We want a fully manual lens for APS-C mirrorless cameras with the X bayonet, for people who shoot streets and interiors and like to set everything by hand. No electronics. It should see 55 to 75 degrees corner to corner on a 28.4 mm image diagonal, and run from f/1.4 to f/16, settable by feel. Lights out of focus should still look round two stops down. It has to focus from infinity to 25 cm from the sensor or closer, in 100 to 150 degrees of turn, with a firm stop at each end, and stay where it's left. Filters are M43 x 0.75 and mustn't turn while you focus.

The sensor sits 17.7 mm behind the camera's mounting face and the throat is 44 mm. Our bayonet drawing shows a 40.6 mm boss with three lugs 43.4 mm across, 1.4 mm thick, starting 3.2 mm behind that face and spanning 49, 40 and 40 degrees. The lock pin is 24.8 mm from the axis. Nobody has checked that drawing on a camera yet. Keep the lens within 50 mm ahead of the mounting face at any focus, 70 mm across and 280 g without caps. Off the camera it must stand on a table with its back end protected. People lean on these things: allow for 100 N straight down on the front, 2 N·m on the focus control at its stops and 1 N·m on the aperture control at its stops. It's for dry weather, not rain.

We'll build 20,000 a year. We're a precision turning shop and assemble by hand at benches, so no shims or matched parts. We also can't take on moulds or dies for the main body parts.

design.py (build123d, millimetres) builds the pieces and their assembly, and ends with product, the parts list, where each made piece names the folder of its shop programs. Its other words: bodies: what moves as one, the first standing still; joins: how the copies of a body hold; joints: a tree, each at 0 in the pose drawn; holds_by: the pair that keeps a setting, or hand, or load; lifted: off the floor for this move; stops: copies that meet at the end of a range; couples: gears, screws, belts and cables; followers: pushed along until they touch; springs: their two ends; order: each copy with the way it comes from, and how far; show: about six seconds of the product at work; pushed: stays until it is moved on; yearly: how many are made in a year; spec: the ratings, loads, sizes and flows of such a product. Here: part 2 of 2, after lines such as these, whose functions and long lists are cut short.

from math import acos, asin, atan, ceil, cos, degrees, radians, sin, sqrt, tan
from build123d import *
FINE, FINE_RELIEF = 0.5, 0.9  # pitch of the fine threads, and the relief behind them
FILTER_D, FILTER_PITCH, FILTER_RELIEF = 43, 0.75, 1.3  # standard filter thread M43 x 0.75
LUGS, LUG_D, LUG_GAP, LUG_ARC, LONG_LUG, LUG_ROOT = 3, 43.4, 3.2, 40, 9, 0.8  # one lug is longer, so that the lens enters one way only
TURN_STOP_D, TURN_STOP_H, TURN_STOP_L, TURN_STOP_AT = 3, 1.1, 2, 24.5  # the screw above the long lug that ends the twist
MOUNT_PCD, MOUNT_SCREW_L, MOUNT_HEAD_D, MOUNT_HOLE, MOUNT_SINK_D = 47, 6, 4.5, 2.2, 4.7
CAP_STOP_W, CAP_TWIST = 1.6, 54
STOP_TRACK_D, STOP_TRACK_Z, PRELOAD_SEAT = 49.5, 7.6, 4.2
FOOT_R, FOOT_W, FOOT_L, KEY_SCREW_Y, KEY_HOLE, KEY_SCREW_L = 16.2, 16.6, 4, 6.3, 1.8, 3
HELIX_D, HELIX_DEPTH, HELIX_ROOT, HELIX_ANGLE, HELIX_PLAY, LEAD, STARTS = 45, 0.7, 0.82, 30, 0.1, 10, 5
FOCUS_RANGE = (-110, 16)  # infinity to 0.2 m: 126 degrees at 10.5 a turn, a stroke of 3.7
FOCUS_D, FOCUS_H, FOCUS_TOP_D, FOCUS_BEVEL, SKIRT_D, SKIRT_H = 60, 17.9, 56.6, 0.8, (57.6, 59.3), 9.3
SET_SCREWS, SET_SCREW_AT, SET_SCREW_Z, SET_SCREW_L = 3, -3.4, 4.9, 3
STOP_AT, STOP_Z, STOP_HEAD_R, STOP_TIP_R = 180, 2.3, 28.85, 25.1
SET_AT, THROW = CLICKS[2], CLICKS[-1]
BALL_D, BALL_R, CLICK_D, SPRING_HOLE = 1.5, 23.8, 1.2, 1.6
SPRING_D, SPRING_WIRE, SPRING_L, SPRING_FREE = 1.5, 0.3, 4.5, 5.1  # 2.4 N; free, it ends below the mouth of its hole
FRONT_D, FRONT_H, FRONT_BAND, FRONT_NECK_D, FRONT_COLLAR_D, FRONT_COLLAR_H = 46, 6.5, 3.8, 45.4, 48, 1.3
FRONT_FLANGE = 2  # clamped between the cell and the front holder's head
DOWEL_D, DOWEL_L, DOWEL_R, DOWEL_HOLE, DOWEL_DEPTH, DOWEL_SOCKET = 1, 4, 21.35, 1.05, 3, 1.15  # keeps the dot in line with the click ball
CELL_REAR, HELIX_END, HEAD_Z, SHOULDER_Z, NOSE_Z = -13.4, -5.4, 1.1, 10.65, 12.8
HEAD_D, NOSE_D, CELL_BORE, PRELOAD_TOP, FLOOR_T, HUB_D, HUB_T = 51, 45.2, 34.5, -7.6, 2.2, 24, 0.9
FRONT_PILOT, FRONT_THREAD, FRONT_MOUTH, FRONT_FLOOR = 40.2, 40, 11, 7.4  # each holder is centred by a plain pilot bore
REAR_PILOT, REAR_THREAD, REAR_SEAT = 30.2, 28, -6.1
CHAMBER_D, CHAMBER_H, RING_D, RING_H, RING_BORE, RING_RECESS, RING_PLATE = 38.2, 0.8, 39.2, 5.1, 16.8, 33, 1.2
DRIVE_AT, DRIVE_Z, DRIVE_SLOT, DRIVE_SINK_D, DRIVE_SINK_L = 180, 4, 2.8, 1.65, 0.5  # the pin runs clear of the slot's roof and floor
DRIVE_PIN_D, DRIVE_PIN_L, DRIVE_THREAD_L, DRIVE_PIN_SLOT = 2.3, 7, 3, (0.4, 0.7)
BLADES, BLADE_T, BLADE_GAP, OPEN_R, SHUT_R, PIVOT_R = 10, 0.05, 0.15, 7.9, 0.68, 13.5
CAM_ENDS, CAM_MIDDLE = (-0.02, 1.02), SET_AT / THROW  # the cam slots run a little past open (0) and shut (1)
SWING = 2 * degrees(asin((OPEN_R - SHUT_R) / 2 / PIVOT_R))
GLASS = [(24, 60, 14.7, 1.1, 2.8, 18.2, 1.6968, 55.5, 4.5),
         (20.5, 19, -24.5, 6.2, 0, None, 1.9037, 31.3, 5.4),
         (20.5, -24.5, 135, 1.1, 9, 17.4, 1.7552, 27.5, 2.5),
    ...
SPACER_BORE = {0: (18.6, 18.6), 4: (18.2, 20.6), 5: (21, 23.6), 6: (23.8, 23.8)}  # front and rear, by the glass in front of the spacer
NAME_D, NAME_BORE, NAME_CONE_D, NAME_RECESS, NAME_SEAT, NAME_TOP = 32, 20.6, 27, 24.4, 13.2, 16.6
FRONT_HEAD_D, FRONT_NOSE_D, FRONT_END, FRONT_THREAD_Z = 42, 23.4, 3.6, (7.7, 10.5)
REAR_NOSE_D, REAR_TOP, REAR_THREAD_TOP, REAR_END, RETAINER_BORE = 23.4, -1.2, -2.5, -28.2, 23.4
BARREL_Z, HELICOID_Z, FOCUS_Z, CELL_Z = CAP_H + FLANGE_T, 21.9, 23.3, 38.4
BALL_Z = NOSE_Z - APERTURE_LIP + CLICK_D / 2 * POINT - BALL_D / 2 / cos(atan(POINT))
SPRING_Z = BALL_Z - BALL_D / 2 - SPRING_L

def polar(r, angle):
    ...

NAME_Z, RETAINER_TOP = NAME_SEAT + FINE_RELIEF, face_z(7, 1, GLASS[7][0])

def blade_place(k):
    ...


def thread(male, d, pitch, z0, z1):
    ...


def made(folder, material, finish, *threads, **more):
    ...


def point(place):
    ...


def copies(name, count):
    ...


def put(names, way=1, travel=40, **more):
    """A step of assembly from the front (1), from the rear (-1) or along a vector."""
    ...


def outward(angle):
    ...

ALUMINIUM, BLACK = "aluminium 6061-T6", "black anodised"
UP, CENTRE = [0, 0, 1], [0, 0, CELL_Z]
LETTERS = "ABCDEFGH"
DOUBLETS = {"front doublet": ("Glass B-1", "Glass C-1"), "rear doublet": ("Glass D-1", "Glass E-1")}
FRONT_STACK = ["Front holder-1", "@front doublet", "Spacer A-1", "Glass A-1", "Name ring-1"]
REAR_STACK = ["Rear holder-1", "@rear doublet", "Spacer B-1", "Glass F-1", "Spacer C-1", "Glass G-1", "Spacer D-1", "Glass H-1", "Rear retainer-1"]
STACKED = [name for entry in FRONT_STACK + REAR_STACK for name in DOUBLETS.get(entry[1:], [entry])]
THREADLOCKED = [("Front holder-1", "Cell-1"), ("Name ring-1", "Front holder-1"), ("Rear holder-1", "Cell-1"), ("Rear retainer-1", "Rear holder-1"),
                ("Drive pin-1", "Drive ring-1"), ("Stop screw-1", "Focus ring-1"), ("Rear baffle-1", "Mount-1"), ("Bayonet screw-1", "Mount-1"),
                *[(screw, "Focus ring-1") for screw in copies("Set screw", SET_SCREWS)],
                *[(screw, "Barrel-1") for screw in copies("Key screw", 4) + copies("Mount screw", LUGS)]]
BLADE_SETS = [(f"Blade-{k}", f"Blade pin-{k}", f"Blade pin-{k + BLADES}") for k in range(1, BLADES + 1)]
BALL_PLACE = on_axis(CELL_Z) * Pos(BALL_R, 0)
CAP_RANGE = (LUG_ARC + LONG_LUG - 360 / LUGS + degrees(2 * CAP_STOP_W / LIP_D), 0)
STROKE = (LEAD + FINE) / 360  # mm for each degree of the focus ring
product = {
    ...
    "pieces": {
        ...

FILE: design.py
        "Cell": made("cell", ALUMINIUM, BLACK, thread(False, FRONT_THREAD, FINE, FRONT_FLOOR + FINE_RELIEF, FRONT_MOUTH),
                     thread(False, REAR_THREAD, FINE, REAR_SEAT, -FLOOR_T - FINE_RELIEF)),
        "Blade": made("blade", "spring steel", "blackened steel", flexible=True),
        "Blade pin": made("blade_pin", "brass C260", "brass", set=True),

        "Drive ring": made("drive_ring", ALUMINIUM, BLACK, {
            "male": False, "d": 1.6, "pitch": 0.35, "from": [*polar(RING_D / 2 - DRIVE_SINK_L, DRIVE_AT), DRIVE_Z - CHAMBER_H],
            "to": [*polar(RING_RECESS / 2, DRIVE_AT), DRIVE_Z - CHAMBER_H]}),
        "Drive pin": made("drive_pin", "cold-heading steel 23MnB4, hardened and tempered to class 8.8", "blackened steel", thread(True, 1.6, 0.35, -DRIVE_THREAD_L, 0)),
        "Iris retainer": made("iris_retainer", "spring steel", "blackened steel", flexible=True),
        "Click spring": made("click_spring", "stainless steel 304", "stainless steel"),
        "Aperture ring": made("aperture_ring", ALUMINIUM, BLACK),
        "Front ring": made("front_ring", ALUMINIUM, BLACK, thread(False, FILTER_D, FILTER_PITCH, FRONT_FLANGE + FILTER_RELIEF, FRONT_H)),
        "Front holder": made("front_holder", ALUMINIUM, BLACK, thread(True, FRONT_THREAD, FINE, *FRONT_THREAD_Z),
                             thread(False, NAME_D, FINE, NAME_SEAT + FINE_RELIEF, NAME_TOP)),
        "Name ring": made("name_ring", ALUMINIUM, BLACK, thread(True, NAME_D, FINE, 0, NAME_TOP - NAME_Z)),
        "Rear holder": made("rear_holder", ALUMINIUM, BLACK, thread(True, REAR_THREAD, FINE, REAR_SEAT + FINE_RELIEF, REAR_THREAD_TOP),
                            thread(False, REAR_THREAD, FINE, REAR_END, RETAINER_TOP)),
        "Rear retainer": made("rear_retainer", ALUMINIUM, BLACK, thread(True, REAR_THREAD, FINE, 0, RETAINER_TOP - REAR_END)),
        **{f"Spacer {letter}": made(f"spacer_{letter.lower()}", ALUMINIUM, BLACK) for letter in LETTERS[:len(SPACER_BORE)]},
        **{f"Glass {letter}": {"bought": f"coated lens element {d} x {t}, R {front or 'flat'} / {rear or 'flat'}, nd {index}, Vd {abbe}",
                               "material": "glass", "finish": "clear", "grams": grams}
           for letter, (d, front, rear, t, _, _, index, abbe, grams) in zip(LETTERS, GLASS)},
        "Click ball": {"bought": f"BALL {BALL_D}"},
        "Mount screw": {"bought": f"ISO10642 M2x{MOUNT_SCREW_L}"},
        "Key screw": {"bought": f"ISO7045 M1.6x{KEY_SCREW_L}"},
        "Set screw": {"bought": f"slotted cone-point set screw ISO 7434 M2x{SET_SCREW_L}", "material": "steel", "finish": "blackened steel",
                      "threads": [thread(True, 2, 0.4, 0, -SET_SCREW_L)]},
        "Bayonet screw": {"bought": f"slotted cheese head screw ISO 1207 M1.6x{TURN_STOP_L}", "material": "stainless steel 304", "finish": "stainless steel",
                          "threads": [thread(True, 1.6, 0.35, 0, -TURN_STOP_L)]},
        "Dowel": {"bought": f"ISO2338 {DOWEL_D}x{DOWEL_L}"},
    },
    "bodies": {
        "frame": ["Barrel-1", "Mount-1"],
        "cap": ["Rear cap-1"],
        "focus ring": ["Helicoid-1", "Focus ring-1", "Stop screw-1", *copies("Set screw", SET_SCREWS)],
        "optics": ["Cell-1", "Iris retainer-1", "Click spring-1", "Dowel-1", "Front ring-1", *STACKED],
        "aperture ring": ["Aperture ring-1", "Drive ring-1", "Drive pin-1"],
        "ball": ["Click ball-1"],
        **{f"blade {k + 1}": list(names) for k, names in enumerate(BLADE_SETS)},
    },
    "joins": [["Iris retainer-1", "Cell-1", "snap"], *[[*pair, "glue"] for pair in DOUBLETS.values()],
              *[[*pair, "glue"] for pair in THREADLOCKED],  # threadlocker, which a tool can undo
              *[[pin, blade, "stake"] for blade, *pins in BLADE_SETS for pin in pins]],
    "joints": [
        # both threads lock themselves; the focus spring keeps them on one flank, and damping grease on them gives the drag
        {"name": "focus", "type": "screw", "on": "frame", "moves": "focus ring", "at": [0, 0, HELICOID_Z], "axis": UP, "pitch": FINE, "range": FOCUS_RANGE,
         "holds_by": ["Helicoid-1", "Cell-1"]},
        {"name": "extension", "type": "slide", "on": "frame", "moves": "optics", "at": CENTRE, "axis": UP, "range": [a * STROKE for a in FOCUS_RANGE]},
        {"name": "aperture", "type": "hinge", "on": "optics", "moves": "aperture ring", "at": CENTRE, "axis": UP, "range": [SET_AT - THROW, SET_AT],
         "holds_by": ["Click ball-1", "Aperture ring-1"]},
        # the socket springs out over the detents, which hold the cap at 0; turned back by CAP_TWIST it also pulls off
        {"name": "cap", "type": "hinge", "on": "frame", "moves": "cap", "at": [0, 0, 0], "axis": UP, "range": CAP_RANGE, "lifted": True},
        {"name": "click", "type": "slide", "on": "optics", "moves": "ball", "at": point(BALL_PLACE * Pos(0, 0, BALL_Z)), "axis": UP, "range": [-0.4, 0]},
        *[{"name": f"swing {k + 1}", "type": "hinge", "on": "optics", "moves": f"blade {k + 1}", "at": point(blade_place(k)), "axis": UP,
           "range": [SWING * (SET_AT / THROW - end) for end in CAM_ENDS[::-1]]} for k in range(BLADES)],
    ],
    "stops": [*[{"joint": "cap", "at": end, "between": ["Rear cap-1", "Mount-1"]} for end in CAP_RANGE],
              *[{"joint": "focus", "at": end, "between": ["Stop screw-1", "Barrel-1"]} for end in FOCUS_RANGE],
              *[{"joint": "aperture", "at": end, "between": ["Drive pin-1", "Cell-1"]} for end in (SET_AT - THROW, SET_AT)]],
    "couples": [{"follows": "extension", "drive": "focus", "ratio": STROKE, "between": ["Cell-1", "Helicoid-1"], "left": True, "starts": STARTS}],
    "followers": [{"joint": "click", "between": ["Click ball-1", "Aperture ring-1"], "toward": 1},
                  *[{"joint": f"swing {k + 1}", "between": [names[2], "Drive ring-1"], "pushed": True} for k, names in enumerate(BLADE_SETS)]],

    "springs": [{"copy": "Click spring-1", "from": ["optics", point(BALL_PLACE * Pos(0, 0, SPRING_Z))],
                 "to": ["ball", point(BALL_PLACE * Pos(0, 0, SPRING_Z + SPRING_L))]},
                {"copy": "Focus spring-1", "from": ["frame", [0, 0, BARREL_Z + PRELOAD_SEAT]], "to": ["optics", [0, 0, CELL_Z + PRELOAD_TOP]]}],
    "order": [
        {"put": ["Barrel-1"]}, put("Helicoid-1"), put("Focus ring-1"),  # the helicoid goes in with damping grease on both its threads
        # the set screws are slackened again at the end, to set infinity, and only then locked
        *[put(f"Set screw-{k + 1}", outward(SET_SCREW_AT + 360 * k / SET_SCREWS), 8) for k in range(SET_SCREWS)],
        put("Stop screw-1", outward(SET_SCREW_AT + STOP_AT), 8),
        *[{"group": blade, "steps": [{"put": [blade]}, put(pivot, -1, 5), put(tail, 1, 5)]} for blade, pivot, tail in BLADE_SETS],
        # the blades are laid open and dry, and the last three are tucked under the tips of the first
        {"group": "iris", "steps": [{"put": ["Cell-1"]}, *[put(f"@{names[0]}") for names in BLADE_SETS], put("Drive ring-1"),
                                    put("Iris retainer-1"), put("Drive pin-1", outward(DRIVE_AT - SET_AT), 15)]},
        put("Focus spring-1"), put("@iris", lead=-LEAD, at=CENTRE, travel=20),
        put(copies("Guide key", 2), -1, 20), put(copies("Key screw", 4), -1, 10),
        put("Click spring-1"), put("Click ball-1"), put("Aperture ring-1"), put("Dowel-1"), put("Front ring-1"),  # ball and ring are greased
        *[{"group": name, "steps": [{"put": [front]}, put(rear, -1)]} for name, (front, rear) in DOUBLETS.items()],
        # name ring, rear holder and baffle have no notches: a rubber ring wrench turns them
        {"group": "front glass", "steps": [{"put": FRONT_STACK[:1]}, *[put(name) for name in FRONT_STACK[1:]]]}, put("@front glass"),
        {"group": "rear glass", "steps": [{"put": REAR_STACK[:1]}, *[put(name, -1) for name in REAR_STACK[1:]]]}, put("@rear glass", -1),
        put("Mount-1", -1), put(copies("Mount screw", LUGS), -1, 15), put("Bayonet screw-1", outward(TURN_STOP_AT), 12), put("Rear baffle-1", -1),
        put("Rear cap-1", -1, 20, turn={"at": [0, 0, 0], "axis": UP, "angle": -CAP_TWIST}),
    ],
    "show": [{"move": {"focus": FOCUS_RANGE[0]}, "seconds": 1.5}, {"move": {"aperture": SET_AT}, "seconds": 1},
             {"move": {"aperture": SET_AT - THROW}, "seconds": 1.5}, {"move": {"focus": 0}, "seconds": 1.2}, {"move": {"aperture": 0}, "seconds": 0.8}],
    "spec": {"size": [FOCUS_D, FOCUS_D, CELL_Z + NOSE_Z + FRONT_H], "grams": 250, "mates": [["Front ring-1", "M43x0.75"]],
             "work": [{"drive": "focus", "by": "finger", "out": "extension", "travel": 3.7}],
             "loads": [{"joint": "focus", "newton_metres": 2}, {"joint": "aperture", "newton_metres": 1}, {"on": "Front ring-1", "newtons": 100, "way": [0, 0, -1]}]},
}
